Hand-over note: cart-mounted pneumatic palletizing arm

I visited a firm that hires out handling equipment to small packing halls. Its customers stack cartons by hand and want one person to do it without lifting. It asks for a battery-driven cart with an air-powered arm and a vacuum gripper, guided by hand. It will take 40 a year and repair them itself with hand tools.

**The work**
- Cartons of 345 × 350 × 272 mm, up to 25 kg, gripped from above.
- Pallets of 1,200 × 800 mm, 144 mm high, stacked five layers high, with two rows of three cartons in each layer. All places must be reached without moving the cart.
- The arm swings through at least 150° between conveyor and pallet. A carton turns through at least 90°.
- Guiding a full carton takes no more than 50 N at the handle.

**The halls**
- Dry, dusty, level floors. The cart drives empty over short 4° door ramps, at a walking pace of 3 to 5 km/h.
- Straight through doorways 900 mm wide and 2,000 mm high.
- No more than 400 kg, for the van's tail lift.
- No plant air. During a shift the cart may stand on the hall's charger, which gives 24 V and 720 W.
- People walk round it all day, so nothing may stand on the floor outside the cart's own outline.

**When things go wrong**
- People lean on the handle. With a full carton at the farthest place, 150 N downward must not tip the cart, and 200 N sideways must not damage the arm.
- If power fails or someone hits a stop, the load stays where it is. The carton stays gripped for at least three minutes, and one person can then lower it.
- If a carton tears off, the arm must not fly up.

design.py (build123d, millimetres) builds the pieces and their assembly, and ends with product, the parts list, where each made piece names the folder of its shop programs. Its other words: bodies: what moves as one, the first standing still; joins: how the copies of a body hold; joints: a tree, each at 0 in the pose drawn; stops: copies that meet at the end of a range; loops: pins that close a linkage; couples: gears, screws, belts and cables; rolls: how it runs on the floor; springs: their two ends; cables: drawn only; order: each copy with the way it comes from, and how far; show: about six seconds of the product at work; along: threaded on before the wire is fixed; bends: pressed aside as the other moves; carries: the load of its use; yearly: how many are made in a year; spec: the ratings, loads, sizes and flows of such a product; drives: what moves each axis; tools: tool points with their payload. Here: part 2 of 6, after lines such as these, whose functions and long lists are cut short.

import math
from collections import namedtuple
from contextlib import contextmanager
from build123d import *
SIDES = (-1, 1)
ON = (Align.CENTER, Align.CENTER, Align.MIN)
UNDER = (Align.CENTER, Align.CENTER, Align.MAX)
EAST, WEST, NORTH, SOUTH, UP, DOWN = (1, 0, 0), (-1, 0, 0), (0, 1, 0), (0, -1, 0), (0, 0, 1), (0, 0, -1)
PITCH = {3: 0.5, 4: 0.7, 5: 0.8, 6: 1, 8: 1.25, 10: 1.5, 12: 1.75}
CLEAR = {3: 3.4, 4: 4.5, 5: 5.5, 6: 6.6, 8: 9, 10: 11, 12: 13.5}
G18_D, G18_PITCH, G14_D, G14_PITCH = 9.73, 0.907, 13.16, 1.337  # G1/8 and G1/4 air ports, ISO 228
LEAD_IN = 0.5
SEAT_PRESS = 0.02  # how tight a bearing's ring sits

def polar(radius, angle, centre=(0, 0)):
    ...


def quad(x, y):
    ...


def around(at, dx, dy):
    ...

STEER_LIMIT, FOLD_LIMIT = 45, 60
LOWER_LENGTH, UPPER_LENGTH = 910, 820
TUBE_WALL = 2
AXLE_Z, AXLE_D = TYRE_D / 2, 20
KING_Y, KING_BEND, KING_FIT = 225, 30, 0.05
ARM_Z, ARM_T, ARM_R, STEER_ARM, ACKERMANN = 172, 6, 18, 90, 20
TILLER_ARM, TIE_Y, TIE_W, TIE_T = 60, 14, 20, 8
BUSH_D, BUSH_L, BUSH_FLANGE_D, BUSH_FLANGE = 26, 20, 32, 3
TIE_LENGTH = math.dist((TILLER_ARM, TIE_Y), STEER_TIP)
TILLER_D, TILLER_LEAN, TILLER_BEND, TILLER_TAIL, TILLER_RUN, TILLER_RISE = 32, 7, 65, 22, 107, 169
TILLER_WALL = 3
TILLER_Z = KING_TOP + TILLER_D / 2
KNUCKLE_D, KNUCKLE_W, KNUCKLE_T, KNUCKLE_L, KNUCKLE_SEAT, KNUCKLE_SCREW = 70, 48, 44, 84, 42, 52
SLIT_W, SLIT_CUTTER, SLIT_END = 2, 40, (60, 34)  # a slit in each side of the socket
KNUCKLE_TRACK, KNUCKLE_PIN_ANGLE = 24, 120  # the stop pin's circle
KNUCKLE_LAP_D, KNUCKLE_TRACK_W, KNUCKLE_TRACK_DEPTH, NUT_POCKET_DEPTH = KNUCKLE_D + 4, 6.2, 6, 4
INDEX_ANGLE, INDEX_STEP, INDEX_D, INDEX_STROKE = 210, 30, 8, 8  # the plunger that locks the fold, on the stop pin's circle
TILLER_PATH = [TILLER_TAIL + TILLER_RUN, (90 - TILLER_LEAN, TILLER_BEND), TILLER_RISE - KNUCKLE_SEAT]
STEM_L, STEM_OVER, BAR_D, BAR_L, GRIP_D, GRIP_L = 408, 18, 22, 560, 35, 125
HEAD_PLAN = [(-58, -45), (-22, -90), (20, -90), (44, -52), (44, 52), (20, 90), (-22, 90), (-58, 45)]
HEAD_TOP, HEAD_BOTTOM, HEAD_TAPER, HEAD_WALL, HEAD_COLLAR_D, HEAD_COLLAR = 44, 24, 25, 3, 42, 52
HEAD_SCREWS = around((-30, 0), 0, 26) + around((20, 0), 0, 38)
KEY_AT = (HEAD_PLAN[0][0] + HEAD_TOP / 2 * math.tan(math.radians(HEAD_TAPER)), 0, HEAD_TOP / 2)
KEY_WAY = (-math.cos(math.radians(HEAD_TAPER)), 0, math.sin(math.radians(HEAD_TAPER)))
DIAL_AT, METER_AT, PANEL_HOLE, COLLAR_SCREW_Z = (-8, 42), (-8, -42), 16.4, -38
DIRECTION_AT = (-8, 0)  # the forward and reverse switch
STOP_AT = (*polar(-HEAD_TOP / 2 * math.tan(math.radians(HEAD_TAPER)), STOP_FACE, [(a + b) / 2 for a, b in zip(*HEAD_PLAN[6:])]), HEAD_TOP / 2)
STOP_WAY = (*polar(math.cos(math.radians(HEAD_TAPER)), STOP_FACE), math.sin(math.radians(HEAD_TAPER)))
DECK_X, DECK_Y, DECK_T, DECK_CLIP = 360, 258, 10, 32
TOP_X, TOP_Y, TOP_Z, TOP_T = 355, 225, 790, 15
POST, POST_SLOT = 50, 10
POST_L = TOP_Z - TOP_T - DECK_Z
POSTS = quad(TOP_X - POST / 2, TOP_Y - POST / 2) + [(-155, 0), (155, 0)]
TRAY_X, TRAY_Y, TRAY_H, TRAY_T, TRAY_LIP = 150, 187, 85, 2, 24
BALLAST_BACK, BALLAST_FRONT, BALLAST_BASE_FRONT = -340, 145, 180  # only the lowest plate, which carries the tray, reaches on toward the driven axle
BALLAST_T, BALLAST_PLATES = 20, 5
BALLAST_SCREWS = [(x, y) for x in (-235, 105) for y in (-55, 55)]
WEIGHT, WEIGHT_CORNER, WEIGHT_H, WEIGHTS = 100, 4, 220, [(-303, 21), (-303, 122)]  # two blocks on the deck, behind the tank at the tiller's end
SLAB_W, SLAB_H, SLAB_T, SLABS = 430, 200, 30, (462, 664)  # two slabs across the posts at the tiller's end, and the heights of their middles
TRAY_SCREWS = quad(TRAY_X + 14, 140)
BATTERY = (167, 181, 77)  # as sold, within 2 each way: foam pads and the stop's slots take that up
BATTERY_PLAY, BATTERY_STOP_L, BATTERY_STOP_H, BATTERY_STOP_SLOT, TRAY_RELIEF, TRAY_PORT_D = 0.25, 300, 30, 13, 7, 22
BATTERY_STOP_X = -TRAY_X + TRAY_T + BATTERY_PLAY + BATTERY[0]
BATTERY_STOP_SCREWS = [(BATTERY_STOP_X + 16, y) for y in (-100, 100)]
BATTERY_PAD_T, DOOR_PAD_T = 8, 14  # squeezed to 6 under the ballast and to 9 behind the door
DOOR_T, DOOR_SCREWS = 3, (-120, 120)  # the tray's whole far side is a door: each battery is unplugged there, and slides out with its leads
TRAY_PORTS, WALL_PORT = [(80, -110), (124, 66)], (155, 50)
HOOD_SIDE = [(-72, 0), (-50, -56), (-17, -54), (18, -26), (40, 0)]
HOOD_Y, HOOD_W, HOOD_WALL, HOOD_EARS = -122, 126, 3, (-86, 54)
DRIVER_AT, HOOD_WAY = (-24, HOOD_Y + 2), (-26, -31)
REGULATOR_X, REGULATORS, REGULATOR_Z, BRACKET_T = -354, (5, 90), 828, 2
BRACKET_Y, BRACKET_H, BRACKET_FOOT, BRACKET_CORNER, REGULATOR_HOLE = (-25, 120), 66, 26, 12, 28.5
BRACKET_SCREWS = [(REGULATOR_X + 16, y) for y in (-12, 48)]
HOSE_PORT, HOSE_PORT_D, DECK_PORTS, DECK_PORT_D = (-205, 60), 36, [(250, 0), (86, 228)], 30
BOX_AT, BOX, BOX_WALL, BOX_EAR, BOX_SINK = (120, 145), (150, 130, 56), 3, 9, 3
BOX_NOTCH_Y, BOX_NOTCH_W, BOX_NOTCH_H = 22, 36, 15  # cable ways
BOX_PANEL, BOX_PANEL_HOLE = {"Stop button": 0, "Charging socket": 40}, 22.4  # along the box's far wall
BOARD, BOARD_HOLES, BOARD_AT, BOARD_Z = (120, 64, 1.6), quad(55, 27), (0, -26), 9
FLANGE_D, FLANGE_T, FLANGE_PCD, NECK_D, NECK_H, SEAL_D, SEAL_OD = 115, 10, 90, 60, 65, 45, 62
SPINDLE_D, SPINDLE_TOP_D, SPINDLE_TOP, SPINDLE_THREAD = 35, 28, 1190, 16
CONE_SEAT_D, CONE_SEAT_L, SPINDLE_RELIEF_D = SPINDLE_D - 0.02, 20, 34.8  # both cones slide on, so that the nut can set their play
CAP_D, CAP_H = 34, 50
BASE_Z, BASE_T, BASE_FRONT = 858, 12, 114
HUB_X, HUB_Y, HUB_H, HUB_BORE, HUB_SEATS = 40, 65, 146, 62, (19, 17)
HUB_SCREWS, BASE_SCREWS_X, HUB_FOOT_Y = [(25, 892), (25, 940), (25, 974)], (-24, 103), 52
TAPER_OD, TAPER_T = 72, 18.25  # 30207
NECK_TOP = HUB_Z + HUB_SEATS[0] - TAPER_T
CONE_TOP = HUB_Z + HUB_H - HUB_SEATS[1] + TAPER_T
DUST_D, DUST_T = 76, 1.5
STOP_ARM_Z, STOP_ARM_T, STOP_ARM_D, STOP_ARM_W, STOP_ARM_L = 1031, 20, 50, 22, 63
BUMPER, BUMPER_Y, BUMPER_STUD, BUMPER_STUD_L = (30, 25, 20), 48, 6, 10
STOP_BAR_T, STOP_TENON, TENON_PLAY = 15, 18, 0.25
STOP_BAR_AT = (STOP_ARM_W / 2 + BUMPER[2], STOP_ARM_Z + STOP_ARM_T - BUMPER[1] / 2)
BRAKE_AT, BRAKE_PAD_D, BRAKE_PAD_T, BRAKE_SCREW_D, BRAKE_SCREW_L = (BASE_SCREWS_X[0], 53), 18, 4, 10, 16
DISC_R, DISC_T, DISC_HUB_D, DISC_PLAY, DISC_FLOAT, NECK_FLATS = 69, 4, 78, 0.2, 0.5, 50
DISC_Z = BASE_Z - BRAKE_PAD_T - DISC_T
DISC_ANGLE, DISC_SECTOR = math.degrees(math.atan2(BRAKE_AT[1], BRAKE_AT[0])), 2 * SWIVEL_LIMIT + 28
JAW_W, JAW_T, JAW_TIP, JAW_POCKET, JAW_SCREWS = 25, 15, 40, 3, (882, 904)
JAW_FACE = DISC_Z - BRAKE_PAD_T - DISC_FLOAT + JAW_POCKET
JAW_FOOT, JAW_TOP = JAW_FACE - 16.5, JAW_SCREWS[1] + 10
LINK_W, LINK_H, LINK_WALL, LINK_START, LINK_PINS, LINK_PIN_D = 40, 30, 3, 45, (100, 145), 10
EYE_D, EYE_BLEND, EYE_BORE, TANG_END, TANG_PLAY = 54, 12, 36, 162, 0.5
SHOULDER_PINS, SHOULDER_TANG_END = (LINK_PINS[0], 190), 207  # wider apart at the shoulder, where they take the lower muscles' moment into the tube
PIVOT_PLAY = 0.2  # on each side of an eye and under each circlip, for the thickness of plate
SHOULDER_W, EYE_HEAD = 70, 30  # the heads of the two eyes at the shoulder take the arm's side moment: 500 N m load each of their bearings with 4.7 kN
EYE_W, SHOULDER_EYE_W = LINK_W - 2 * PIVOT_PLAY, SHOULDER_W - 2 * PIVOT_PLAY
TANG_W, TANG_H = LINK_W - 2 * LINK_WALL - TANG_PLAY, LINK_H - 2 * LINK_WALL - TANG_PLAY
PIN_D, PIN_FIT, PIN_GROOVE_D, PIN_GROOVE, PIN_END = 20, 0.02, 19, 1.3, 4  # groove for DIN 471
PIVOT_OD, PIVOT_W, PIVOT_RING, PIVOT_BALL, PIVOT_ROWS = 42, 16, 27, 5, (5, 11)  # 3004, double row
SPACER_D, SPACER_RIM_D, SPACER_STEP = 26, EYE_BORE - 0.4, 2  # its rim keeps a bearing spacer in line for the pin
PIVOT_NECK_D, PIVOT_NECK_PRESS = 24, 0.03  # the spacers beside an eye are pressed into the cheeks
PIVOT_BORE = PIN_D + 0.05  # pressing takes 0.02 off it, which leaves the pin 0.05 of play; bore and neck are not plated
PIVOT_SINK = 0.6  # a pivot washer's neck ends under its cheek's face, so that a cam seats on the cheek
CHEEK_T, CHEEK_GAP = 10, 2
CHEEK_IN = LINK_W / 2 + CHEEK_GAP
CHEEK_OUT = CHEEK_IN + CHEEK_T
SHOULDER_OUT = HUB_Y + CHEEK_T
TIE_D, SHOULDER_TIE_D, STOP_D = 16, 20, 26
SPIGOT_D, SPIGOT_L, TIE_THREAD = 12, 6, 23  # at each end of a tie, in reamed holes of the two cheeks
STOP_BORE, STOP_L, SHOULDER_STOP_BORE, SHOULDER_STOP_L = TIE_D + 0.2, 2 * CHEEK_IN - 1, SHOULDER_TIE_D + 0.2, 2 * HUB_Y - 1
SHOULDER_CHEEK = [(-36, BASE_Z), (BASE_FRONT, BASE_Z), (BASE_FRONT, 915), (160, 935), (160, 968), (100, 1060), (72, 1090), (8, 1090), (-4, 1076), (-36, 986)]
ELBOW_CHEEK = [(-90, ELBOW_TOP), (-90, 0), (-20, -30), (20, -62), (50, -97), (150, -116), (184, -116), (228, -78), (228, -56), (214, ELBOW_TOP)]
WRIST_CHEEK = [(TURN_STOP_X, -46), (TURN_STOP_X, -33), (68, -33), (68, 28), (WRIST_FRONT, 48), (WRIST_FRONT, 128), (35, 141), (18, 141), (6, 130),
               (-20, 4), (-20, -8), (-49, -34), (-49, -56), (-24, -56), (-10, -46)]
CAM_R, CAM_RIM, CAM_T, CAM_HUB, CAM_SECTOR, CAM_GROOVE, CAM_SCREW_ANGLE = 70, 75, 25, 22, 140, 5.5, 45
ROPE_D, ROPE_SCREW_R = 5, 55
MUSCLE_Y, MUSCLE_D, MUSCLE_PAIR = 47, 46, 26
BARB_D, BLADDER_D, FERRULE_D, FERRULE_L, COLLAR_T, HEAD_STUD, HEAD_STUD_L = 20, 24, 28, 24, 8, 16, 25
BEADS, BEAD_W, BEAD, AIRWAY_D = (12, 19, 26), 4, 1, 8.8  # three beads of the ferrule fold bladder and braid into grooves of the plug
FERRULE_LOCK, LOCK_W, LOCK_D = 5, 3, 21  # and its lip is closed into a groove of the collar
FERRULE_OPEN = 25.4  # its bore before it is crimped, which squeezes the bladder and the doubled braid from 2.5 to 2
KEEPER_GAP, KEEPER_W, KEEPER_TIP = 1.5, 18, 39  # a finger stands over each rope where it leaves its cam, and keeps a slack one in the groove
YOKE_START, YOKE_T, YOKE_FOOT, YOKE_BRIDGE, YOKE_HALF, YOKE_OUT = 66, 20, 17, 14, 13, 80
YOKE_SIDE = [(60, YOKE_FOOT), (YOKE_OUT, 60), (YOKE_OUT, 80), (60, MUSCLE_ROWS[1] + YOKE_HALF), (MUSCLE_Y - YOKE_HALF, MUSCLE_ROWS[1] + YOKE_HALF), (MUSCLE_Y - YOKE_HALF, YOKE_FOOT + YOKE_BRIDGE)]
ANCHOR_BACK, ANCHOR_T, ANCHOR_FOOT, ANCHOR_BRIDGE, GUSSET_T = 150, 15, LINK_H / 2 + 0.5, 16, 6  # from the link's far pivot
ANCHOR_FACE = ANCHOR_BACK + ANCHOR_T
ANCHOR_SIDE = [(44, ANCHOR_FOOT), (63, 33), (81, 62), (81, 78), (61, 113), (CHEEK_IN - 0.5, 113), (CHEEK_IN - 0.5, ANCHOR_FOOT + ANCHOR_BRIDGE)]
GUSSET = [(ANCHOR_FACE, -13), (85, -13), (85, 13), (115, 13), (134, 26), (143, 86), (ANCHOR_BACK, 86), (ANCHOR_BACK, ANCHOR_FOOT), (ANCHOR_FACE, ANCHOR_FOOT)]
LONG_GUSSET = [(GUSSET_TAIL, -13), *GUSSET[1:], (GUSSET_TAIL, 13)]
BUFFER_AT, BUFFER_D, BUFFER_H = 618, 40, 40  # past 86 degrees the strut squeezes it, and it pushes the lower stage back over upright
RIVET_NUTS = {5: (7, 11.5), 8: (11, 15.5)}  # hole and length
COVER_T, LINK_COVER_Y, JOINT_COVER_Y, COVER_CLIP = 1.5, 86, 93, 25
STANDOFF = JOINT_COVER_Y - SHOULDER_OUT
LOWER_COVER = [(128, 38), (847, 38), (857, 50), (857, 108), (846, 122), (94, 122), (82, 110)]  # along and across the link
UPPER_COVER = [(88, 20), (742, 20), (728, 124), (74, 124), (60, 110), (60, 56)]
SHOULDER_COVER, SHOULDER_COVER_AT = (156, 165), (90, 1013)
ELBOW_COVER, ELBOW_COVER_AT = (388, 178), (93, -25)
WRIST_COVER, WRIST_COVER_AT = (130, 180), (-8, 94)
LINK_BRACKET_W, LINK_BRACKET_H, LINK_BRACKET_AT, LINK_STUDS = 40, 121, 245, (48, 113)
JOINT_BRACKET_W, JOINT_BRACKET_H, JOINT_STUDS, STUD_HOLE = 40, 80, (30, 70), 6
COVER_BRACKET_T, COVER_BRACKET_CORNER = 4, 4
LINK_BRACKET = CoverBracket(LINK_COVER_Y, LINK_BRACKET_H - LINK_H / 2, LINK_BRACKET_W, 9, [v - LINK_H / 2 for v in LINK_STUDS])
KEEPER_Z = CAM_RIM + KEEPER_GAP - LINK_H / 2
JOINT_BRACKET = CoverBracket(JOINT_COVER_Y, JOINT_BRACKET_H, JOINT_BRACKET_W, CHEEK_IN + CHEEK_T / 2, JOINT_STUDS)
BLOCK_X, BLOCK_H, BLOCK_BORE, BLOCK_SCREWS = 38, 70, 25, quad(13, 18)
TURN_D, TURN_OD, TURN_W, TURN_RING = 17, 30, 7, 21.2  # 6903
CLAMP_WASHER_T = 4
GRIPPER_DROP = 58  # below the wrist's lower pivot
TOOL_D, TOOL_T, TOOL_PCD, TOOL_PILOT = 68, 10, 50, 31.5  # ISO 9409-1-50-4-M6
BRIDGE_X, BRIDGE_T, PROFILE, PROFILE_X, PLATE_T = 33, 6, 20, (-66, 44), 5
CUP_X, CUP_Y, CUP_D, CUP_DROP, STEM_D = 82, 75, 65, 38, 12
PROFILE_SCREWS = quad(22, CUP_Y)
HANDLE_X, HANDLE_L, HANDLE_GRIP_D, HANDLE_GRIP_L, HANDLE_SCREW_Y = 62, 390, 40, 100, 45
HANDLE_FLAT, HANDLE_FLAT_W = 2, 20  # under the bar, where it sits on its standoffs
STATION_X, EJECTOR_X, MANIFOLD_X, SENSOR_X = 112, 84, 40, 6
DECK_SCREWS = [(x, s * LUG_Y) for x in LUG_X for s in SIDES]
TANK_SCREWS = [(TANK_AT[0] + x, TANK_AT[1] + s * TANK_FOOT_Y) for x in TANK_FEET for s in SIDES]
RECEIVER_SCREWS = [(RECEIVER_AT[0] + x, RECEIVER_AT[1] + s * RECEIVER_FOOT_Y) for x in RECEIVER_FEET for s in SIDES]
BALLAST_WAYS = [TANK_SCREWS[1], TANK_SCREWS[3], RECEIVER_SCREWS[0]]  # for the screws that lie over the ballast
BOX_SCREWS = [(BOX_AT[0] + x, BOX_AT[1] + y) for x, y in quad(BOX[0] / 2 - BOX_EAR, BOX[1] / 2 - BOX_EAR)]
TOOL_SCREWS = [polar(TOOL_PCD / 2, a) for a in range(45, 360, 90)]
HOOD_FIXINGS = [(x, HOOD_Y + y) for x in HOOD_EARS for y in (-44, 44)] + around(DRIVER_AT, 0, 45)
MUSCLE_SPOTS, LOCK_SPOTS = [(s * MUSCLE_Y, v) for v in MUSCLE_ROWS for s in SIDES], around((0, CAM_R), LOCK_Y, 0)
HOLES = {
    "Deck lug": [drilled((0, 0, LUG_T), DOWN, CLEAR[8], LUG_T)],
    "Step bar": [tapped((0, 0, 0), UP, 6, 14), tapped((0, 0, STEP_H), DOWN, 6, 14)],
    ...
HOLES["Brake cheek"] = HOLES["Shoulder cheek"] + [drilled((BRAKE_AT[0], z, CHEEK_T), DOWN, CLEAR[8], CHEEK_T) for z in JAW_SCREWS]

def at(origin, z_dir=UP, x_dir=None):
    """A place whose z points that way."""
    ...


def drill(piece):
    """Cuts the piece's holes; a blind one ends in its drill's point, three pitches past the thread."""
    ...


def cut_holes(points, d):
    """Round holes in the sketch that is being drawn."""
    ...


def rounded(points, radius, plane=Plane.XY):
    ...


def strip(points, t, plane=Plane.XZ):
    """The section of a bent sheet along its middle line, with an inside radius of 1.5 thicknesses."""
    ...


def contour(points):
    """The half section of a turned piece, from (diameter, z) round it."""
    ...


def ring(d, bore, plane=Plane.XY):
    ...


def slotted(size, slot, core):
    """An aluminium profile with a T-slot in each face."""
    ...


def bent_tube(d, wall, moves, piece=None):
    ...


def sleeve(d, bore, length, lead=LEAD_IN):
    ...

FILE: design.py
def make_tiller_arm():
    with BuildPart() as arm:
        with BuildSketch():
            SlotCenterPoint((TILLER_ARM / 2 - 5, 0), (TILLER_ARM - 10, 0), 2 * ARM_R)
            with Locations((TILLER_ARM, 0)):
                SlotCenterToCenter(2 * TIE_Y, TIE_W + 2, rotation=90)
            cut_holes([(0, 0)], AXLE_D + 0.2)
        extrude(amount=ARM_T)
        drill("Tiller arm")
    return arm.part


def make_tie_rod():
    with BuildPart() as rod:
        with BuildSketch():
            SlotCenterPoint((TIE_LENGTH / 2, 0), (TIE_LENGTH, 0), TIE_W)
        extrude(amount=TIE_T)
        drill("Tie rod")
    return rod.part


def make_tiller_pivot():
    with BuildPart() as pivot:
        Cylinder((AXLE_D - PIN_FIT) / 2, TILLER_Z + TILLER_D / 2 + 2 - ARM_Z, align=ON)
        chamfer(pivot.edges().filter_by(GeomType.CIRCLE), 1)
        drill("Tiller pivot")
    return pivot.part


def make_tiller_tube():
    return bent_tube(TILLER_D, TILLER_WALL, TILLER_PATH, "Tiller tube")


def knuckle_plan():
    with BuildSketch() as plan:
        Circle(KNUCKLE_D / 2)
        Rectangle(KNUCKLE_L, KNUCKLE_W, align=(Align.MIN, Align.CENTER))
        fillet(plan.vertices().filter_by_position(Axis.X, 1, KNUCKLE_D / 2), 20)
        fillet(plan.vertices().group_by(Axis.X)[-1], 4)
    return plan.sketch


def make_fold_knuckle():
    with BuildPart() as knuckle:
        extrude(knuckle_plan(), amount=KNUCKLE_T / 2, both=True)
        Cylinder(KNUCKLE_LAP_D / 2, KNUCKLE_T / 2, align=ON, mode=Mode.SUBTRACT)  # the half lap
        extrude(knuckle_track(), amount=-KNUCKLE_TRACK_DEPTH, mode=Mode.SUBTRACT)
        extrude(knuckle_nut_pocket(), amount=NUT_POCKET_DEPTH, mode=Mode.SUBTRACT)
        extrude(ring(TILLER_D + 0.2, 0, Plane.YZ.offset(KNUCKLE_SEAT)), amount=KNUCKLE_L, mode=Mode.SUBTRACT)
        with BuildSketch():
            with Locations(*around((SLIT_END[0] + SLIT_CUTTER / 2, 0), 0, SLIT_END[1])):
                SlotCenterToCenter(SLIT_CUTTER, SLIT_CUTTER)
        extrude(amount=SLIT_W / 2, both=True, mode=Mode.SUBTRACT)
        drill("Fold knuckle")
    return knuckle.part


def knuckle_track():
    with BuildSketch() as track:
        SlotArc(CenterArc((0, 0), KNUCKLE_TRACK, 180 - KNUCKLE_PIN_ANGLE, -FOLD_LIMIT, mode=Mode.PRIVATE), KNUCKLE_TRACK_W)
    return track.sketch


def knuckle_nut_pocket():
    with BuildSketch(Plane.XY.offset(-KNUCKLE_T / 2)) as pocket:
        RectangleRounded(26, 16.2, 3.5)  # keeps an M10 nut from turning
    return pocket.sketch


def make_tiller_stem():
    with BuildPart() as stem:
        extrude(ring(TILLER_D, TILLER_D - 2 * TUBE_WALL, Plane.XY.offset(KNUCKLE_SEAT)), amount=STEM_L + STEM_OVER - KNUCKLE_SEAT)
        drill("Tiller stem")
    return stem.part


def make_handlebar():
    with BuildPart() as bar:
        extrude(ring(BAR_D, BAR_D - 2 * TUBE_WALL, Plane.XZ), amount=BAR_L / 2, both=True)
    return bar.part


def head_body(height, wall=0):
    """The control head on one side of its parting; with a wall, the room inside it."""
    inset = wall / math.cos(math.radians(HEAD_TAPER))
    reach = height - math.copysign(wall, height)
    with BuildPart() as body:
        for z, shrink in ((0, inset), (reach, inset + abs(reach) * math.tan(math.radians(HEAD_TAPER)))):
            with BuildSketch(Plane.XY.offset(z)) as section:
                Polygon(*HEAD_PLAN, align=None)
                offset(amount=-shrink, kind=Kind.INTERSECTION)
                fillet(section.vertices(), 30 - shrink)
        loft(ruled=True)
        if wall:
            with Locations(*HEAD_SCREWS):
                Cylinder(5.5, 2 * HEAD_TOP, mode=Mode.SUBTRACT)  # screw bosses
        else:
            fillet(body.faces().sort_by(Axis.Z)[-1 if height > 0 else 0].edges(), 4)
    return body.part


def make_head_top():
    with BuildPart() as shell:
        add(head_body(HEAD_TOP))
        add(head_body(HEAD_TOP, HEAD_WALL), mode=Mode.SUBTRACT)
        extrude(ring(BAR_D, 0, Plane.XZ), amount=BAR_L / 2, both=True, mode=Mode.SUBTRACT)
        with Locations(*HEAD_SCREWS):
            Cylinder(1.4, 14, align=ON, mode=Mode.SUBTRACT)
        with Locations(at(KEY_AT, KEY_WAY), at(STOP_AT, STOP_WAY), *[Pos(*p, HEAD_TOP) for p in (DIAL_AT, DIRECTION_AT, METER_AT)]):
            Cylinder(PANEL_HOLE / 2, 4 * HEAD_WALL, mode=Mode.SUBTRACT)
    return shell.part


def make_head_bottom():
    with BuildPart() as shell:
        add(head_body(-HEAD_BOTTOM))
        Cylinder(HEAD_COLLAR_D / 2, HEAD_COLLAR, align=UNDER)
        add(head_body(-HEAD_BOTTOM, HEAD_WALL), mode=Mode.SUBTRACT)
        Cylinder(TILLER_D / 2 + 0.3, HEAD_COLLAR, align=UNDER, mode=Mode.SUBTRACT)
        extrude(ring(BAR_D, 0, Plane.XZ), amount=BAR_L / 2, both=True, mode=Mode.SUBTRACT)
        with Locations(*HEAD_SCREWS):
            Cylinder(2, HEAD_BOTTOM, align=UNDER, mode=Mode.SUBTRACT)
        with Locations(*[(*p, -6) for p in HEAD_SCREWS]):
            Cylinder(3.8, HEAD_BOTTOM, align=UNDER, mode=Mode.SUBTRACT)
        with Locations(*[(-4, s * 52, -HEAD_BOTTOM) for s in SIDES]):
            Cylinder(5, 4 * HEAD_WALL, mode=Mode.SUBTRACT)  # cable ways
        with Locations(at((0, 0, COLLAR_SCREW_Z), SOUTH)):
            Cylinder(CLEAR[3] / 2, HEAD_COLLAR_D / 2, align=ON, mode=Mode.SUBTRACT)
    return shell.part


# Deck, ballast, battery tray, posts and top plate


def make_deck():
    with BuildPart() as deck:
        with BuildSketch() as plan:
            Rectangle(2 * DECK_X, 2 * DECK_Y)
            chamfer(plan.vertices(), DECK_CLIP)
            fillet(plan.vertices(), 3)
            cut_holes(POSTS + DECK_SCREWS + TANK_SCREWS + RECEIVER_SCREWS, CLEAR[8])
            cut_holes(BALLAST_SCREWS + WEIGHTS, CLEAR[12])
            cut_holes(DECK_PORTS, DECK_PORT_D)  # cable ways
        extrude(amount=DECK_T)
        drill("Deck")
    return deck.part


def ballast_plan(front):
    return rounded([(BALLAST_BACK, -TRAY_Y), (front, -TRAY_Y), (front, TRAY_Y), (BALLAST_BACK, TRAY_Y)], 10)


def make_ballast_plate():
    with BuildPart() as plate:
        with BuildSketch():
            add(ballast_plan(BALLAST_FRONT))
            cut_holes([p for p in BALLAST_SCREWS + BALLAST_WAYS + WEIGHTS + POSTS[-2:] if p[0] < BALLAST_FRONT], BALLAST_T)
        extrude(amount=BALLAST_T)
    return plate.part


def make_ballast_base():
    with BuildPart() as plate:
        with BuildSketch():
            add(ballast_plan(BALLAST_BASE_FRONT))
            cut_holes(BALLAST_WAYS, BALLAST_T)
        extrude(amount=BALLAST_T)
        drill("Ballast base")
    return plate.part


def make_ballast_block():
    with BuildPart() as block:
        with BuildSketch():
            RectangleRounded(WEIGHT, WEIGHT, WEIGHT_CORNER)
        extrude(amount=WEIGHT_H)
        drill("Ballast block")
    return block.part


def make_ballast_slab():
    with BuildPart() as slab:
        Box(SLAB_W, SLAB_H, SLAB_T, align=ON)
        chamfer(slab.faces().sort_by(Axis.Z)[-1].edges(), 2)
        drill("Ballast slab")
    return slab.part


def make_battery_tray():
    x, y, low, high = TRAY_X - TRAY_T / 2, TRAY_Y - TRAY_T / 2, TRAY_T / 2, TRAY_H - TRAY_T / 2
    with BuildPart() as tray:
        extrude(strip([(-x - TRAY_LIP, high), (-x, high), (-x, low), (x, low), (x, high), (x + TRAY_LIP, high)], TRAY_T), amount=TRAY_Y - TRAY_RELIEF, both=True)
        extrude(strip([(-y, TRAY_H), (-y, low), (0, low)], TRAY_T, Plane.YZ), amount=TRAY_X - TRAY_RELIEF, both=True)
        with BuildSketch():
            with Locations(*TRAY_PORTS):
                Circle(TRAY_PORT_D / 2)  # cable ways
        extrude(amount=TRAY_T, mode=Mode.SUBTRACT)
        with Locations(*[(*p, TRAY_H) for p in TRAY_SCREWS]):
            Cylinder(CLEAR[6] / 2, TRAY_T, align=UNDER, mode=Mode.SUBTRACT)
        with Locations(at((TRAY_X, *WALL_PORT), EAST)):
            Cylinder(TRAY_PORT_D / 2, TRAY_T, align=UNDER, mode=Mode.SUBTRACT)
    return tray.part


def make_battery_door():
    with BuildPart() as door:
        with BuildSketch():
            add(rounded([(-TRAY_X, 0), (TRAY_X, 0), (TRAY_X, TRAY_H + BALLAST_T), (-TRAY_X, TRAY_H + BALLAST_T)], 4))
            cut_holes([(x, TRAY_H + BALLAST_T / 2) for x in DOOR_SCREWS], CLEAR[6])
        extrude(amount=DOOR_T)
    return door.part


def battery_stop_slots():
    with BuildSketch() as slots:
        with Locations(*[(x - BATTERY_STOP_X, y) for x, y in BATTERY_STOP_SCREWS]):
            SlotOverall(BATTERY_STOP_SLOT, STUD_HOLE)
    return slots.sketch


def make_battery_stop():
    with BuildPart() as stop:
        extrude(strip([(BRACKET_T / 2, BATTERY_STOP_H), (BRACKET_T / 2, BRACKET_T / 2), (BRACKET_FOOT, BRACKET_T / 2)], BRACKET_T), amount=BATTERY_STOP_L / 2, both=True)
        extrude(battery_stop_slots(), amount=BRACKET_T, mode=Mode.SUBTRACT)
    return stop.part


def foam_pad(width, t):
    with BuildPart() as pad:
        with BuildSketch():
            RectangleRounded(BATTERY[0] - 40, width, 5)
        extrude(amount=t)
    return pad.part


def make_battery_pad():
    return foam_pad(BATTERY[1] - 40, BATTERY_PAD_T)


def make_door_pad():
    return foam_pad(BATTERY[2] - 30, DOOR_PAD_T)


def make_driver_hood():
    with BuildPart() as hood:
        extrude(rounded([(HOOD_SIDE[0][0] - 4, 10), *HOOD_SIDE[1:-1], (HOOD_SIDE[-1][0] + 8, 10)], 4, Plane.XZ), amount=HOOD_W / 2, both=True)
        split(bisect_by=Plane.XY, keep=Keep.BOTTOM)
        offset(amount=-HOOD_WALL, openings=hood.faces().sort_by(Axis.Z)[-1], kind=Kind.INTERSECTION)
        with BuildSketch():
            with Locations((HOOD_EARS[0] + 2, 0), (HOOD_EARS[1] - 4, 0)):
                Rectangle(26, HOOD_W)
            cut_holes([(x, y - HOOD_Y) for x, y in HOOD_FIXINGS[:4]], STUD_HOLE)
        extrude(amount=-2 * HOOD_WALL)
        with Locations(at((HOOD_WAY[0], HOOD_W / 2, HOOD_WAY[1]), NORTH)):
            Cylinder(13, 4 * HOOD_WALL, mode=Mode.SUBTRACT)  # cable way
    return hood.part


def post_section():
    with BuildSketch() as section:
        add(slotted(POST, POST_SLOT, 6.8))
        cut_holes(quad(0.375 * POST, 0.375 * POST), 7)  # hollow corners
    return section.sketch


def make_post():
    with BuildPart() as post:
        extrude(post_section(), amount=POST_L)
        drill("Post")
    return post.part


def make_top_plate():
    with BuildPart() as plate:
        with BuildSketch():
            RectangleRounded(2 * TOP_X, 2 * TOP_Y, 3)
            cut_holes([HOSE_PORT], HOSE_PORT_D)
        extrude(amount=TOP_T)
        drill("Top plate")
    return plate.part


def make_regulator_bracket():
    with BuildPart() as bracket:
        extrude(strip([(-BRACKET_T / 2, BRACKET_H), (-BRACKET_T / 2, BRACKET_T / 2), (BRACKET_FOOT, BRACKET_T / 2)], BRACKET_T, Plane.XZ.offset(-BRACKET_Y[0])), amount=BRACKET_Y[1] - BRACKET_Y[0], dir=NORTH)
        fillet(bracket.edges().filter_by(Axis.X).group_by(Axis.Z)[-1], BRACKET_CORNER)
        with Locations(*[at((0, y, REGULATOR_Z - TOP_Z), WEST) for y in REGULATORS]):
            Cylinder(REGULATOR_HOLE / 2, BRACKET_T, align=ON, mode=Mode.SUBTRACT)
        with Locations(*[(x - REGULATOR_X, y) for x, y in BRACKET_SCREWS]):
            Cylinder(CLEAR[4] / 2, BRACKET_T, align=ON, mode=Mode.SUBTRACT)
    return bracket.part

def make_control_box():
    corners = [(x - BOX_AT[0], y - BOX_AT[1]) for x, y in BOX_SCREWS]
    posts = [(x + BOARD_AT[0], y + BOARD_AT[1]) for x, y in BOARD_HOLES]
    with BuildPart() as box:
        with BuildSketch():
            RectangleRounded(BOX[0], BOX[1], BOX_EAR)
        extrude(amount=BOX[2])
        with BuildSketch(Plane.XY.offset(BOX_WALL)):
            Rectangle(BOX[0] - 2 * BOX_WALL, BOX[1] - 2 * BOX_WALL)
            with Locations(*[(x + math.copysign(2, x), y + math.copysign(2, y)) for x, y in corners]):
                RectangleRounded(15, 15, 3, mode=Mode.SUBTRACT)
        extrude(amount=BOX[2], mode=Mode.SUBTRACT)
        with Locations(*posts):
            Cylinder(3.5, BOARD_Z, align=ON)
        with Locations(*[(*p, BOARD_Z) for p in posts]):
            Cylinder(1.1, BOARD_Z - 1.2, align=UNDER, mode=Mode.SUBTRACT)
        with Locations(*corners):
            Cylinder(2.4, BOX[2], align=ON, mode=Mode.SUBTRACT)
            Cylinder(3.9, BOX_SINK, align=ON, mode=Mode.SUBTRACT)
        with Locations(*[at((x, BOX[1] / 2, BOX[2] / 2), SOUTH) for x in BOX_PANEL.values()]):
            Cylinder(BOX_PANEL_HOLE / 2, BOX_WALL, align=ON, mode=Mode.SUBTRACT)  # 22 mm panel units
        with Locations(*[(s * BOX[0] / 2, BOX_NOTCH_Y, BOX[2]) for s in SIDES]):
            Box(4 * BOX_WALL, BOX_NOTCH_W, BOX_NOTCH_H, align=UNDER, mode=Mode.SUBTRACT)
    return box.part


def make_control_board():
    with BuildPart() as board:
        with BuildSketch():
            RectangleRounded(BOARD[0], BOARD[1], 2)
            cut_holes(BOARD_HOLES, 3.2)
        extrude(amount=BOARD[2])
    return board.part


# Swivel and shoulder


def make_swivel_flange():
    top = NECK_TOP - TOP_Z
    with BuildPart() as flange:
        revolve(contour([(SPINDLE_D + 2, 0), (FLANGE_D - 2, 0), (FLANGE_D, 1), (FLANGE_D, FLANGE_T - 1), (FLANGE_D - 2, FLANGE_T), (NECK_D + 2, FLANGE_T), (NECK_D, FLANGE_T + 1), (NECK_D, NECK_H - 1),
                         (NECK_D - 2, NECK_H), (SEAL_D, NECK_H), (SEAL_D, top - 1), (SEAL_D - 1, top), (SPINDLE_D + 1, top), (SPINDLE_D, top - LEAD_IN), (SPINDLE_D, 1)]), Axis.Z)
        with Locations(*[(0, s * (NECK_FLATS + NECK_D) / 2, DISC_Z - DISC_FLOAT - TOP_Z) for s in SIDES]):
            Box(NECK_D, NECK_D, NECK_H, align=ON, mode=Mode.SUBTRACT)  # flats for the brake disc
        drill("Swivel flange")
    return flange.part


def spindle_lands():
    """The ground lengths from the foot up, as (diameter, from, to): the foot with a cone's seat, the relief and the other cone's seat."""
    levels = [0, NECK_TOP + CONE_SEAT_L - TOP_Z, CONE_TOP - CONE_SEAT_L - TOP_Z, STOP_ARM_Z - TOP_Z - 1 - SPINDLE_THREAD]
    return list(zip((CONE_SEAT_D, SPINDLE_RELIEF_D, CONE_SEAT_D), levels, levels[1:]))


def make_spindle():
    step, top = STOP_ARM_Z - TOP_Z, SPINDLE_TOP - TOP_Z
    (foot, _), *lands = [(d, z) for d, *ends in spindle_lands() for z in ends]
    with BuildPart() as spindle:
        revolve(contour([(0, 0), (foot - 2, 0), (foot, 2), *lands, (SPINDLE_D, lands[-1][1]), (SPINDLE_D, step - 1), (SPINDLE_D - 2, step), (SPINDLE_TOP_D, step),
                         (SPINDLE_TOP_D, top - 1), (SPINDLE_TOP_D - 2, top), (0, top)]), Axis.Z)
        drill("Spindle")
    return spindle.part


def make_brake_disc():
    with BuildPart() as disc:
        with BuildSketch() as plan:
            Polygon((0, 0), *[polar(2 * DISC_R, DISC_ANGLE + k * DISC_SECTOR / 4) for k in range(-2, 3)], align=None)
            Circle(DISC_R, mode=Mode.INTERSECT)
            Circle(DISC_HUB_D / 2)
            fillet([v for v in plan.vertices() if v.Y < math.tan(math.radians(DISC_ANGLE - 90)) * v.X], 5)
            with BuildSketch(mode=Mode.SUBTRACT):
                Circle((NECK_D + DISC_PLAY) / 2)
                Rectangle(DISC_HUB_D, NECK_FLATS + DISC_PLAY, mode=Mode.INTERSECT)
        extrude(amount=DISC_T)
    return disc.part


def make_brake_jaw():
    back = SHOULDER_OUT + JAW_T
    with BuildPart() as jaw:
        extrude(rounded([(JAW_TIP, JAW_FOOT), (back, JAW_FOOT), (back, JAW_TOP), (SHOULDER_OUT, JAW_TOP), (SHOULDER_OUT, JAW_FACE), (JAW_TIP, JAW_FACE)], 3), amount=JAW_W)
        drill("Brake jaw")
    return jaw.part


def make_dust_washer():
    return sleeve(DUST_D, SPINDLE_D + 0.2, DUST_T, 0)


def make_stop_arm():
    with BuildPart() as arm:
        with BuildSketch() as plan:
            Circle(STOP_ARM_D / 2)
            Rectangle(STOP_ARM_L, STOP_ARM_W, align=(Align.MAX, Align.CENTER))
            fillet(plan.vertices().filter_by_position(Axis.X, -STOP_ARM_L, -1), 3)
            cut_holes([(0, 0)], SPINDLE_TOP_D + 0.3)
        extrude(amount=STOP_ARM_T)
        drill("Stop arm")
    return arm.part


def make_stop_bar():
    with BuildPart() as bar:
        with BuildSketch() as plan:
            Rectangle(2 * HUB_Y, BUMPER[1])
            Rectangle(2 * SHOULDER_OUT, STOP_TENON)
            chamfer(plan.vertices().group_by(Axis.X)[0] + plan.vertices().group_by(Axis.X)[-1], 2 * LEAD_IN)
        extrude(amount=STOP_BAR_T)
        drill("Stop bar")
    return bar.part


def seats(bore, outside, low, high, height, base=0):
    """The room in a housing with a bearing seat at each end, each with a lead-in."""
    seat = outside - SEAT_PRESS
    side = [(seat + 2 * LEAD_IN, 0), (seat, LEAD_IN), (seat, low), (bore, low), (bore, height - high), (seat, height - high), (seat, height - LEAD_IN), (seat + 2 * LEAD_IN, height)]
    return contour([(d, z + base) for d, z in [(0, 0), *side, (0, height)]])


def make_swivel_hub():
    with BuildPart() as hub:
        Box(2 * HUB_X, 2 * HUB_Y, HUB_H, align=ON)
        revolve(seats(HUB_BORE, TAPER_OD, *HUB_SEATS, HUB_H), Axis.Z, mode=Mode.SUBTRACT)
        drill("Swivel hub")
    return hub.part


def make_shoulder_base(seat=SEAL_OD):
    with BuildPart() as base:
        with BuildSketch():
            with Locations(((BASE_FRONT - HUB_X) / 2, 0)):
                RectangleRounded(BASE_FRONT + HUB_X, 2 * HUB_Y, 2)
            cut_holes([(0, 0)], seat)  # the shaft seal's seat
        extrude(amount=BASE_T)
        drill("Shoulder base")
    return base.part


def make_shoulder_cheek(piece="Shoulder cheek"):
    with BuildPart() as cheek:
        with BuildSketch():
            add(rounded(SHOULDER_CHEEK, 5))
            cut_holes(HUB_SCREWS, CLEAR[10])
            with Locations((STOP_BAR_AT[0] + STOP_BAR_T / 2, STOP_BAR_AT[1])):
                Rectangle(STOP_BAR_T + TENON_PLAY, STOP_TENON + TENON_PLAY, mode=Mode.SUBTRACT)  # for the stop bar
        extrude(amount=CHEEK_T)
        drill(piece)
    return cheek.part


def make_brake_cheek():
    return make_shoulder_cheek("Brake cheek")


def tie(d, length, piece):
    with BuildPart() as spacer:
        Cylinder(d / 2, length, align=ON)
        chamfer(spacer.edges().filter_by(GeomType.CIRCLE), LEAD_IN)
        with Locations((0, 0, length / 2)):
            Cylinder((SPIGOT_D - PIN_FIT) / 2, length + 2 * SPIGOT_L)
            ends = spacer.edges().filter_by(GeomType.CIRCLE).sort_by(Axis.Z)
            chamfer([ends[0], ends[-1]], LEAD_IN)
            if not HOLES[piece][0].blind:
                Cylinder(3.4, length + 2 * SPIGOT_L, mode=Mode.SUBTRACT)
        drill(piece)
    return spacer.part


def make_shoulder_tie():
    return tie(SHOULDER_TIE_D, 2 * HUB_Y, "Shoulder tie")


def make_cheek_tie():
    return tie(TIE_D, 2 * CHEEK_IN, "Cheek tie")


def make_shoulder_stop():
    return sleeve(STOP_D, SHOULDER_STOP_BORE, SHOULDER_STOP_L, 0)


def make_end_stop():
    return sleeve(STOP_D, STOP_BORE, STOP_L, 0)


# Links and pivots


def eye_plan(tang_end):
    with BuildSketch() as plan:
        Circle(EYE_D / 2)
        Rectangle(tang_end, TANG_H, align=(Align.MIN, Align.CENTER))
        fillet(plan.vertices().filter_by_position(Axis.X, 1, EYE_D), EYE_BLEND)
        chamfer(plan.vertices().group_by(Axis.X)[-1], 1.5)
    return plan.sketch


def link_eye(piece, width, tang_end):
    with BuildPart() as eye:
        extrude(eye_plan(tang_end), amount=width / 2, both=True)
        with Locations(*[at((LINK_START + tang_end / 2, 0, s * TANG_W / 2), (0, 0, s)) for s in SIDES]):
            Box(tang_end, EYE_D, width, align=ON, mode=Mode.SUBTRACT)  # the tang, which the tube slides over
        if width > EYE_W:
            with Locations(*[at((EYE_HEAD + tang_end / 2, 0, s * EYE_W / 2), (0, 0, s)) for s in SIDES]):
                Box(tang_end, EYE_D, width, align=ON, mode=Mode.SUBTRACT)  # the shank, which the hoses pass
        revolve(seats(EYE_BORE, PIVOT_OD, PIVOT_W, PIVOT_W, width, -width / 2), Axis.Z, mode=Mode.SUBTRACT)
        drill(piece)
    return eye.part


def make_link_eye():
    return link_eye("Link eye", EYE_W, TANG_END)


def make_shoulder_eye():
    return link_eye("Shoulder eye", SHOULDER_EYE_W, SHOULDER_TANG_END)


def link_tube(length, piece):
    with BuildPart() as tube:
        with BuildSketch(Plane.YZ.offset(LINK_START)):
            Rectangle(LINK_W, LINK_H)
            Rectangle(LINK_W - 2 * LINK_WALL, LINK_H - 2 * LINK_WALL, mode=Mode.SUBTRACT)
        extrude(amount=length - 2 * LINK_START)
        drill(piece)
    return tube.part


def make_lower_link():
    return link_tube(LOWER_LENGTH, "Lower link")


def make_lower_strut():
    return link_tube(LOWER_LENGTH, "Lower strut")


def make_upper_link():
    return link_tube(UPPER_LENGTH, "Upper link")


def make_upper_strut():
    return link_tube(UPPER_LENGTH, "Upper strut")


def pivot_pin(grip):
    """A pin about z = 0 with a circlip groove just outside the grip on each side."""
    with BuildPart() as pin:
        Cylinder((PIN_D - PIN_FIT) / 2, 2 * (grip + PIN_END))
        chamfer(pin.edges().filter_by(GeomType.CIRCLE), 2 * LEAD_IN)
        for s in SIDES:
            extrude(ring(PIN_D + 2, PIN_GROOVE_D, Plane.XY.offset(s * (grip + PIVOT_PLAY))), amount=s * PIN_GROOVE, mode=Mode.SUBTRACT)
    return pin.part


def make_shoulder_pin():
    return pivot_pin(SHOULDER_OUT)


def make_cam_pin():
    return pivot_pin(CHEEK_OUT + CAM_T)


def make_short_pin():
    return pivot_pin(CHEEK_OUT)


def bearing_spacer(width):
    length = width - 2 * PIVOT_W
    with BuildPart() as spacer:
        extrude(ring(SPACER_D, PIN_D + 0.2), amount=length)
        chamfer(spacer.edges().filter_by(GeomType.CIRCLE), LEAD_IN)
        extrude(ring(SPACER_RIM_D, SPACER_D, Plane.XY.offset(SPACER_STEP)), amount=length - 2 * SPACER_STEP)
    return spacer.part


def make_bearing_spacer():
    return bearing_spacer(EYE_W)


def make_long_bearing_spacer():
    return bearing_spacer(SHOULDER_EYE_W)


def cheek_spacer(length, sink):
    """From an eye to the cheek, and on through the cheek as the pin's seat."""
    neck, bore, end = PIVOT_NECK_D + PIVOT_NECK_PRESS, PIVOT_BORE, length + CHEEK_T - sink
    with BuildPart() as spacer:
        revolve(contour([(bore + 2 * LEAD_IN, 0), (SPACER_D - 2 * LEAD_IN, 0), (SPACER_D, LEAD_IN), (SPACER_D, length), (neck, length), (neck, end - 0.3), (neck - 0.6, end),
                         (bore + 2 * LEAD_IN, end), (bore, end - LEAD_IN), (bore, LEAD_IN)]), Axis.Z)
    return spacer.part


def make_shoulder_spacer():
    return cheek_spacer(HUB_Y - SHOULDER_W / 2, PIVOT_PLAY)


def make_pivot_washer():
    return cheek_spacer(CHEEK_GAP, PIVOT_SINK)


def make_elbow_cheek():
    with BuildPart() as cheek:
        with BuildSketch():
            add(rounded(ELBOW_CHEEK, 10))
            cut_holes([(108, -4)], 56)
        extrude(amount=CHEEK_T)
        drill("Elbow cheek")
    return cheek.part


def make_wrist_cheek():
    with BuildPart() as cheek:
        extrude(rounded(WRIST_CHEEK, 2), amount=CHEEK_T)
        drill("Wrist cheek")
    return cheek.part


# Muscle drive


def cam_plan():
    with BuildSketch() as plan:
        Polygon((0, 0), *[polar(2 * CAM_RIM, k * CAM_SECTOR / 2) for k in (-1, 0, 1)], align=None)
        Circle(CAM_RIM, mode=Mode.INTERSECT)
        Circle(CAM_HUB)
        fillet([v for v in plan.vertices() if v.X < CAM_HUB and abs(v.Y) > 1], 10)
    return plan.sketch


def make_cam():
    with BuildPart() as cam:
        extrude(cam_plan(), amount=CAM_T)
        with BuildSketch(Plane.XZ):
            with Locations((CAM_R - ROPE_D / 2, MUSCLE_Y - CHEEK_OUT)):
                Rectangle(2 * ROPE_D, CAM_GROOVE, align=(Align.MIN, Align.CENTER))
        revolve(axis=Axis.Z, mode=Mode.SUBTRACT)
        Cylinder(PIN_D / 2, CAM_T, align=ON, mode=Mode.SUBTRACT)
        drill("Cam")
    return cam.part


def fork(side, radius):
    """A plate across a link, from the outline of one side: a bridge over the link, and an arm on each side of its strut."""
    return rounded([*side, *[(-y, v) for y, v in reversed(side)]], radius)


def make_yoke():
    with BuildPart() as plate:
        extrude(fork(YOKE_SIDE, 5), amount=YOKE_T)
        drill("Yoke")
    return plate.part


def make_anchor():
    with BuildPart() as plate:
        with BuildSketch():
            add(fork(ANCHOR_SIDE, 3))
            cut_holes(MUSCLE_SPOTS, HEAD_STUD + 0.5)
        extrude(amount=ANCHOR_T)
        drill("Anchor")
    return plate.part


def anchor_gusset(piece, outline):
    with BuildPart() as gusset:
        with BuildSketch() as plan:
            Polygon(*outline, align=None)
            fillet([v for v in plan.vertices() if not ANCHOR_BACK - 1 < v.X < ANCHOR_FACE + 1], 4)
        extrude(amount=GUSSET_T, dir=UP)
        drill(piece)
    return gusset.part


def make_anchor_gusset():
    return anchor_gusset("Anchor gusset", GUSSET)


def make_long_gusset():
    return anchor_gusset("Long gusset", LONG_GUSSET)


def beads(d, slope):
    """A diameter along the crimp, which dips at each bead."""
    return [p for z in BEADS for p in ((d, z), (d - 2 * BEAD, z + slope), (d - 2 * BEAD, z + BEAD_W - slope), (d, z + BEAD_W))]


def lock():
    """The collar's groove, and the ferrule's lip in it."""
    start = COLLAR_T - FERRULE_LOCK
    return [(LOCK_D, start), (LOCK_D, start + LOCK_W), (BLADDER_D, start + LOCK_W)]


def barb():
    """The end of a muscle's plug: a grooved collar, and the stem that the bladder is crimped on."""
    return [(BLADDER_D - 1, 0), (BLADDER_D, LEAD_IN), (BLADDER_D, COLLAR_T - FERRULE_LOCK), *lock(), (BLADDER_D, COLLAR_T), (BARB_D, COLLAR_T), *beads(BARB_D, 0),
            (BARB_D, COLLAR_T + FERRULE_L - 1), (BARB_D - 2, COLLAR_T + FERRULE_L)]


def make_muscle_head():
    with BuildPart() as plug:
        revolve(contour([(G18_D, -HEAD_STUD_L), (HEAD_STUD - 2, -HEAD_STUD_L), (HEAD_STUD, 1 - HEAD_STUD_L), (HEAD_STUD, 0), *barb(), (AIRWAY_D, COLLAR_T + FERRULE_L), (AIRWAY_D, 10 - HEAD_STUD_L), (G18_D, 10 - HEAD_STUD_L)]), Axis.Z)
    return plug.part


def make_muscle_tail():
    with BuildPart() as plug:
        revolve(contour([(0, 0), *barb(), (0, COLLAR_T + FERRULE_L)]), Axis.Z)
        drill("Muscle tail")
    return plug.part


def make_ferrule():
    """As crimped."""
    start, end = COLLAR_T - FERRULE_LOCK, COLLAR_T + FERRULE_L
    outside = [(FERRULE_D - BLADDER_D + LOCK_D, start), (FERRULE_D, start + LOCK_W), *beads(FERRULE_D, BEAD), (FERRULE_D, end)]
    inside = [*lock(), *beads(BLADDER_D, BEAD), (BLADDER_D, end)]
    with BuildPart() as ferrule:
        revolve(contour(outside + inside[::-1]), Axis.Z)
    return ferrule.part


def ferrule_blank():
    """The same metal before it is crimped."""
    length = FERRULE_L + FERRULE_LOCK
    outside = round(math.sqrt(4 * make_ferrule().volume / math.pi / length + FERRULE_OPEN**2), 2)
    with BuildPart() as blank:
        extrude(ring(outside, FERRULE_OPEN, Plane.XY.offset(COLLAR_T - FERRULE_LOCK)), amount=length)
        chamfer(blank.edges().filter_by(GeomType.CIRCLE), 0.3)
    return blank.part


# Covers and their brackets


def joint_cover(size):
    with BuildPart() as cover:
        with BuildSketch() as plan:
            Rectangle(*size)
            chamfer(plan.vertices(), COVER_CLIP)
            fillet(plan.vertices(), 8)
        extrude(amount=COVER_T)
    return cover.part


def link_cover(outline):
    with BuildPart() as cover:
        extrude(rounded(outline, 10), amount=COVER_T)
    return cover.part


def make_shoulder_cover():
    return joint_cover(SHOULDER_COVER)


def make_elbow_cover():
    return joint_cover(ELBOW_COVER)


def make_wrist_cover():
    return joint_cover(WRIST_COVER)


def make_lower_cover():
    return link_cover(LOWER_COVER)


def make_upper_cover():
    return link_cover(UPPER_COVER)


def make_standoff():
    return sleeve(14, 8, STANDOFF, 0.3)


def cover_bracket(half, height, width, screws, studs):
    y = half - COVER_BRACKET_T / 2
    with BuildPart() as bracket:
        extrude(strip([(-y, height), (-y, COVER_BRACKET_T / 2), (y, COVER_BRACKET_T / 2), (y, height)], COVER_BRACKET_T, Plane.YZ), amount=width / 2, both=True)
        fillet(bracket.edges().filter_by(Axis.Y).group_by(Axis.Z)[-1], COVER_BRACKET_CORNER)
        with Locations(*around((0, 0), 0, screws)):
            Cylinder(CLEAR[5] / 2, COVER_BRACKET_T, align=ON, mode=Mode.SUBTRACT)
        with Locations(*[at((0, 0, z), NORTH) for z in studs]):
            Cylinder(STUD_HOLE / 2, 2 * half, mode=Mode.SUBTRACT)
    return bracket.part


def make_link_bracket():
    return cover_bracket(*LINK_BRACKET)


def make_rope_keeper():
    """The link's bracket at the cam's end: an arm runs from each leg to the pivot, and turns in over the rope."""
    y = LINK_COVER_Y - COVER_BRACKET_T / 2
    with BuildPart() as keeper:
        add(cover_bracket(*LINK_BRACKET))
        for s in SIDES:
            arm = [(-LINK_BRACKET_W / 2, s * y), (-LINK_BRACKET_AT, s * y), (-LINK_BRACKET_AT, s * KEEPER_TIP)]
            extrude(strip(arm, COVER_BRACKET_T, Plane.XY.offset(KEEPER_Z)), amount=KEEPER_W, dir=UP)
    return keeper.part


def make_joint_bracket():
    return cover_bracket(*JOINT_BRACKET)


# Wrist and gripper


def make_wrist_block():
    with BuildPart() as block:
        Box(BLOCK_X, 2 * CHEEK_IN, BLOCK_H)
        revolve(seats(BLOCK_BORE, TURN_OD, TURN_W, TURN_W, BLOCK_H, -BLOCK_H / 2), Axis.Z, mode=Mode.SUBTRACT)
        drill("Wrist block")
    return block.part


def make_turn_spacer():
    return sleeve(21, TURN_D + 0.2, BLOCK_H - 2 * TURN_W, 0.3)


def make_clamp_washer():
    return sleeve(21, 10.5, CLAMP_WASHER_T, 0)


def make_gripper_shaft():
    low, high, seat = GRIPPER_DROP - BLOCK_H / 2, GRIPPER_DROP + BLOCK_H / 2, TURN_D - PIN_FIT / 2
    with BuildPart() as shaft:
        revolve(contour([(0, -4), (TOOL_PILOT - 1.05, -4), (TOOL_PILOT - 0.05, -3.5), (TOOL_PILOT - 0.05, 0), (TOOL_D - 1, 0), (TOOL_D, LEAD_IN), (TOOL_D, TOOL_T - LEAD_IN), (TOOL_D - 1, TOOL_T), (21, TOOL_T), (21, low),
                         (seat, low), (seat, high - 1), (seat - 1, high - LEAD_IN), (10, high - LEAD_IN), (10, high + 15), (8, high + 16), (0, high + 16)]), Axis.Z)
        drill("Gripper shaft")
    return shaft.part


def make_gripper_bridge(pilot=TOOL_PILOT):
    with BuildPart() as bridge:
        with BuildSketch():
            RectangleRounded(2 * BRIDGE_X, 2 * CUP_Y + PROFILE, 4)
            cut_holes([(0, 0)], pilot)
            cut_holes(TOOL_SCREWS, CLEAR[6])
        extrude(amount=BRIDGE_T)
        drill("Gripper bridge")
    return bridge.part


def rail_section():
    return slotted(PROFILE, 6, 4.2)


def make_gripper_rail():
    with BuildPart() as rail:
        extrude(Plane.YZ.offset(PROFILE_X[0]) * rail_section(), amount=PROFILE_X[1] - PROFILE_X[0])
        drill("Gripper rail")
    return rail.part


def make_gripper_plate():
    x, y, nose = CUP_X + 14, CUP_Y + 14, STATION_X + 12
    with BuildPart() as plate:
        with BuildSketch():
            add(rounded([(-x, -y), (x, -y), (x, -34), (nose, -34), (nose, 34), (x, 34), (x, y), (-x, y), (-x, y - 28), (-68, y - 28), (-68, 28 - y), (-x, 28 - y)], 6))
            with Locations(*[(-4, s * 40) for s in SIDES]):
                RectangleRounded(60, 40, 8, mode=Mode.SUBTRACT)
            cut_holes(quad(CUP_X, CUP_Y), STEM_D + 0.5)
            cut_holes(PROFILE_SCREWS, CLEAR[5])
        extrude(amount=PLATE_T)
        drill("Gripper plate")
    return plate.part


def make_gripper_handle():
    with BuildPart() as handle:
        extrude(ring(BAR_D, 0, Plane.XZ), amount=HANDLE_L / 2, both=True)
        with BuildSketch(Plane.XY.offset(-BAR_D / 2)):
            SlotCenterToCenter(2 * HANDLE_SCREW_Y, HANDLE_FLAT_W, rotation=90)
        extrude(amount=HANDLE_FLAT, mode=Mode.SUBTRACT)
        drill("Gripper handle")
    return handle.part


# Standard parts and bought units

SQUEEZE = 0.97  # a rubber bore, against what it grips
CAP_HEAD = {3: (5.5, 2.5), 4: (7, 3), 5: (8.5, 4), 6: (10, 5), 8: (13, 6), 10: (16, 8), 12: (18, 10)}  # ISO 4762: head, key


def hexagon(flats, height, z=0):
    """A hexagon with its corners turned off, standing on z."""
    with BuildPart() as piece:
        with BuildSketch(Plane.XY.offset(z)):
            RegularPolygon(flats / 2, 6, major_radius=False)
        extrude(amount=height)
        edge = flats / 16
        revolve(contour([(0, z), (flats, z), (1.22 * flats, z + edge), (1.22 * flats, z + height - edge), (flats, z + height), (0, z + height)]), Axis.Z, mode=Mode.INTERSECT)
    return piece.part


def turned(*points):
    with BuildPart() as piece:
        revolve(contour(points), Axis.Z)
    return piece.part


def socket_head(points, key, top):
    with BuildPart() as screw:
        revolve(contour(points), Axis.Z)
        with BuildSketch(Plane.XY.offset(top)):
            RegularPolygon(key / 2, 6, major_radius=False)
        extrude(amount=-0.65 * key, mode=Mode.SUBTRACT)
    return screw.part


def make_screw(d, length):
    head, key = CAP_HEAD[d]
    tip = min(0.1 * d, 0.6)
    return socket_head([(0, -length), (d - 2 * tip, -length), (d, tip - length), (d, 0), (head, 0), (head, 0.9 * d), (head - 0.2 * d, d), (0, d)], key, d)


def make_countersunk_screw(d, length):
    return socket_head([(0, -length), (d - 1.2, -length), (d, 0.6 - length), (d, -0.62 * d), (2.24 * d, 0), (0, 0)], 0.625 * d, 0)


def make_dowel(d, length):
    return turned((0, 0), (d - 0.6, 0), (d, 1), (d, length - 1), (d - 0.6, length), (0, length))


def make_shoulder_screw(d, length, thread, reach, head, height):
    neck = thread - 1.4 * PITCH[thread]
    return socket_head([(0, -reach), (thread - 1, -reach), (thread, 0.5 - reach), (thread, -2.6), (neck, -2.6), (neck, 0), (d, 0), (d, length), (head, length), (head, length + height), (0, length + height)], d / 2, length + height)


def make_tapping_screw(d, length, head):
    with BuildPart() as screw:
        revolve(contour([(0, -length), (0.2 * d, -length), (d, 0.8 * d - length), (d, 0), (head, 0), (head, 0.48 * d), (0.68 * head, 0.83 * d), (0, 0.83 * d)]), Axis.Z)
        with Locations((0, 0, 0.83 * d), Location((0, 0, 0.83 * d), (0, 0, 90))):
            Box(0.9 * d, 0.2 * d, 0.8 * d, mode=Mode.SUBTRACT)
    return screw.part


def make_nut(d, flats, height, collar=0, flange=0):
    with BuildPart() as nut:
        add(hexagon(flats, height))
        if collar:
            Cylinder(0.46 * flats, height + collar, align=ON)
        if flange:
            Cylinder(flange / 2, 0.8, align=ON)
        Cylinder(d / 2, height + collar, align=ON, mode=Mode.SUBTRACT)
    return nut.part


def make_slot_nut():
    """It lies under the lips of a post's slot, with z pointing out."""
    with BuildPart() as nut:
        with BuildSketch(Plane.XZ):
            Polygon((-12, 0), (-12, -2.5), (-6, -8.5), (6, -8.5), (12, -2.5), (12, 0), align=None)
        extrude(amount=11, both=True)
        Cylinder(4, 20, mode=Mode.SUBTRACT)
    return nut.part


def make_plain_ring(d, bore, height):
    return sleeve(d, bore, height, 0)


def make_weld_stud(d, length):
    return turned((0, 0), (d + 1.5, 0), (d + 1.5, 1), (d, 1), (d, length - 0.4), (d - 0.8, length), (0, length))


def make_rivet_nut(d):
    hole, length = RIVET_NUTS[d]
    return turned((d, 0), (hole, 0), (hole, -length), (d, -length))


def make_buffer():
    return turned((0, -14), (8, -14), (8, 0), (BUFFER_D, 0), (BUFFER_D, BUFFER_H - 4), (BUFFER_D - 8, BUFFER_H), (0, BUFFER_H))


def make_index_plunger():
    with BuildPart() as body:
        add(hexagon(14, 6))
        Cylinder(6, KNUCKLE_T / 2 - 0.5, align=UNDER)
        Cylinder(INDEX_D / 2 + 0.02, 2 * KNUCKLE_T, mode=Mode.SUBTRACT)
    return body.part


def make_index_pin():
    tip = 0.5 - KNUCKLE_T / 2 - INDEX_STROKE
    return turned((0, tip), (INDEX_D - 1, tip), (INDEX_D, tip + 0.5), (INDEX_D, 6), (14, 6), (14, 16), (24, 19), (24, 24), (18, 27), (0, 27))


def make_grommet(hole, t):
    return turned((hole - 3, -2), (hole + 3, -2), (hole + 3, 0), (hole, 0), (hole, t), (hole + 3, t), (hole + 3, t + 2), (hole - 3, t + 2))


def make_edge_grommet():
    """A rubber channel that lines a notch in the control box's wall."""
    with BuildPart() as channel:
        Box(BOX_WALL, BOX_NOTCH_W, BOX_NOTCH_H, align=UNDER)
        with Locations(*around((0, 0), BOX_WALL / 2 + 1, 0)):
            Box(2, BOX_NOTCH_W + 4, BOX_NOTCH_H + 2, align=UNDER)
        Box(BOX_WALL + 4, BOX_NOTCH_W - 4, BOX_NOTCH_H - 2, align=UNDER, mode=Mode.SUBTRACT)
    return channel.part


def make_spring_pin(d, length):
    with BuildPart() as pin:
        revolve(contour([(0.6 * d, -length / 2), (0.9 * d, -length / 2), (d, 2 - length / 2), (d, length / 2 - 2), (0.9 * d, length / 2), (0.6 * d, length / 2)]), Axis.Z)
        Box(0.12 * d, d, length, align=(Align.CENTER, Align.MAX, Align.CENTER), mode=Mode.SUBTRACT)
    return pin.part


def make_circlip():
    with BuildPart() as clip:
        with BuildSketch():
            with Locations((0, 0.5)):
                Circle(PIN_GROOVE_D / 2 + 2.1)
            with Locations((0, -PIN_GROOVE_D / 2 - 1)):
                RectangleRounded(11.6, 5, 1)
            cut_holes([(0, 0)], PIN_GROOVE_D)
            cut_holes(around((0, -11), 3.8, 0), 2)
            Rectangle(3.6, PIN_D, align=(Align.CENTER, Align.MAX), mode=Mode.SUBTRACT)
        extrude(amount=1.2)
    return clip.part

def make_outer_ring(outside, inner, width):
    return turned((inner + 0.6, 0), (outside - 0.6, 0), (outside, 0.3), (outside, width - 0.3), (outside - 0.6, width), (inner + 0.6, width))


def ball_rows(d):
    """A pivot bearing's two rows of balls, each as one ring."""
    with BuildSketch(Plane.XZ) as rows:
        with Locations(*[((PIN_D + PIVOT_OD) / 4, z) for z in PIVOT_ROWS]):
            Circle(d / 2)
    return rows.sketch


def make_pivot_inner_ring():
    with BuildPart() as inner:
        extrude(ring(PIVOT_RING, PIN_D), amount=PIVOT_W)
        revolve(ball_rows(PIVOT_BALL), Axis.Z)
    return inner.part


def make_pivot_outer_ring():
    with BuildPart() as outer:
        add(make_outer_ring(PIVOT_OD, PIVOT_RING, PIVOT_W))
        revolve(ball_rows(PIVOT_BALL + 0.1), Axis.Z, mode=Mode.SUBTRACT)
    return outer.part


def make_bush():
    return turned((AXLE_D + KING_FIT, BUSH_FLANGE - BUSH_L), (BUSH_D - 1.2, BUSH_FLANGE - BUSH_L), (BUSH_D, BUSH_FLANGE - BUSH_L + 0.6), (BUSH_D, 0), (BUSH_FLANGE_D, 0), (BUSH_FLANGE_D, BUSH_FLANGE), (AXLE_D + KING_FIT, BUSH_FLANGE))


def make_shaft_seal():
    return turned((SEAL_D, 0), (SEAL_OD, 0), (SEAL_OD, 8), (SEAL_OD - 4, 8), (SEAL_OD - 4, 2), (SEAL_D + 5, 2), (SEAL_D + 5, 6), (SEAL_D, 6))


def make_brake_pad():
    return turned((0, 0), (BRAKE_PAD_D, 0), (BRAKE_PAD_D, BRAKE_PAD_T), (0, BRAKE_PAD_T))


def make_spindle_nut():
    with BuildPart() as nut:
        revolve(contour([(SPINDLE_D, 0), (44, 0), (52, 2), (52, 8), (SPINDLE_D, 8)]), Axis.Z)
        with PolarLocations(26, 4):
            Box(4, 5, 8, align=ON, mode=Mode.SUBTRACT)
    return nut.part


def make_cap():
    return turned((0, 0), (SQUEEZE * SPINDLE_TOP_D, 0), (SQUEEZE * SPINDLE_TOP_D, 3 - CAP_H), (CAP_D, 3 - CAP_H), (CAP_D, 0), (CAP_D - 6, 3), (0, 3))
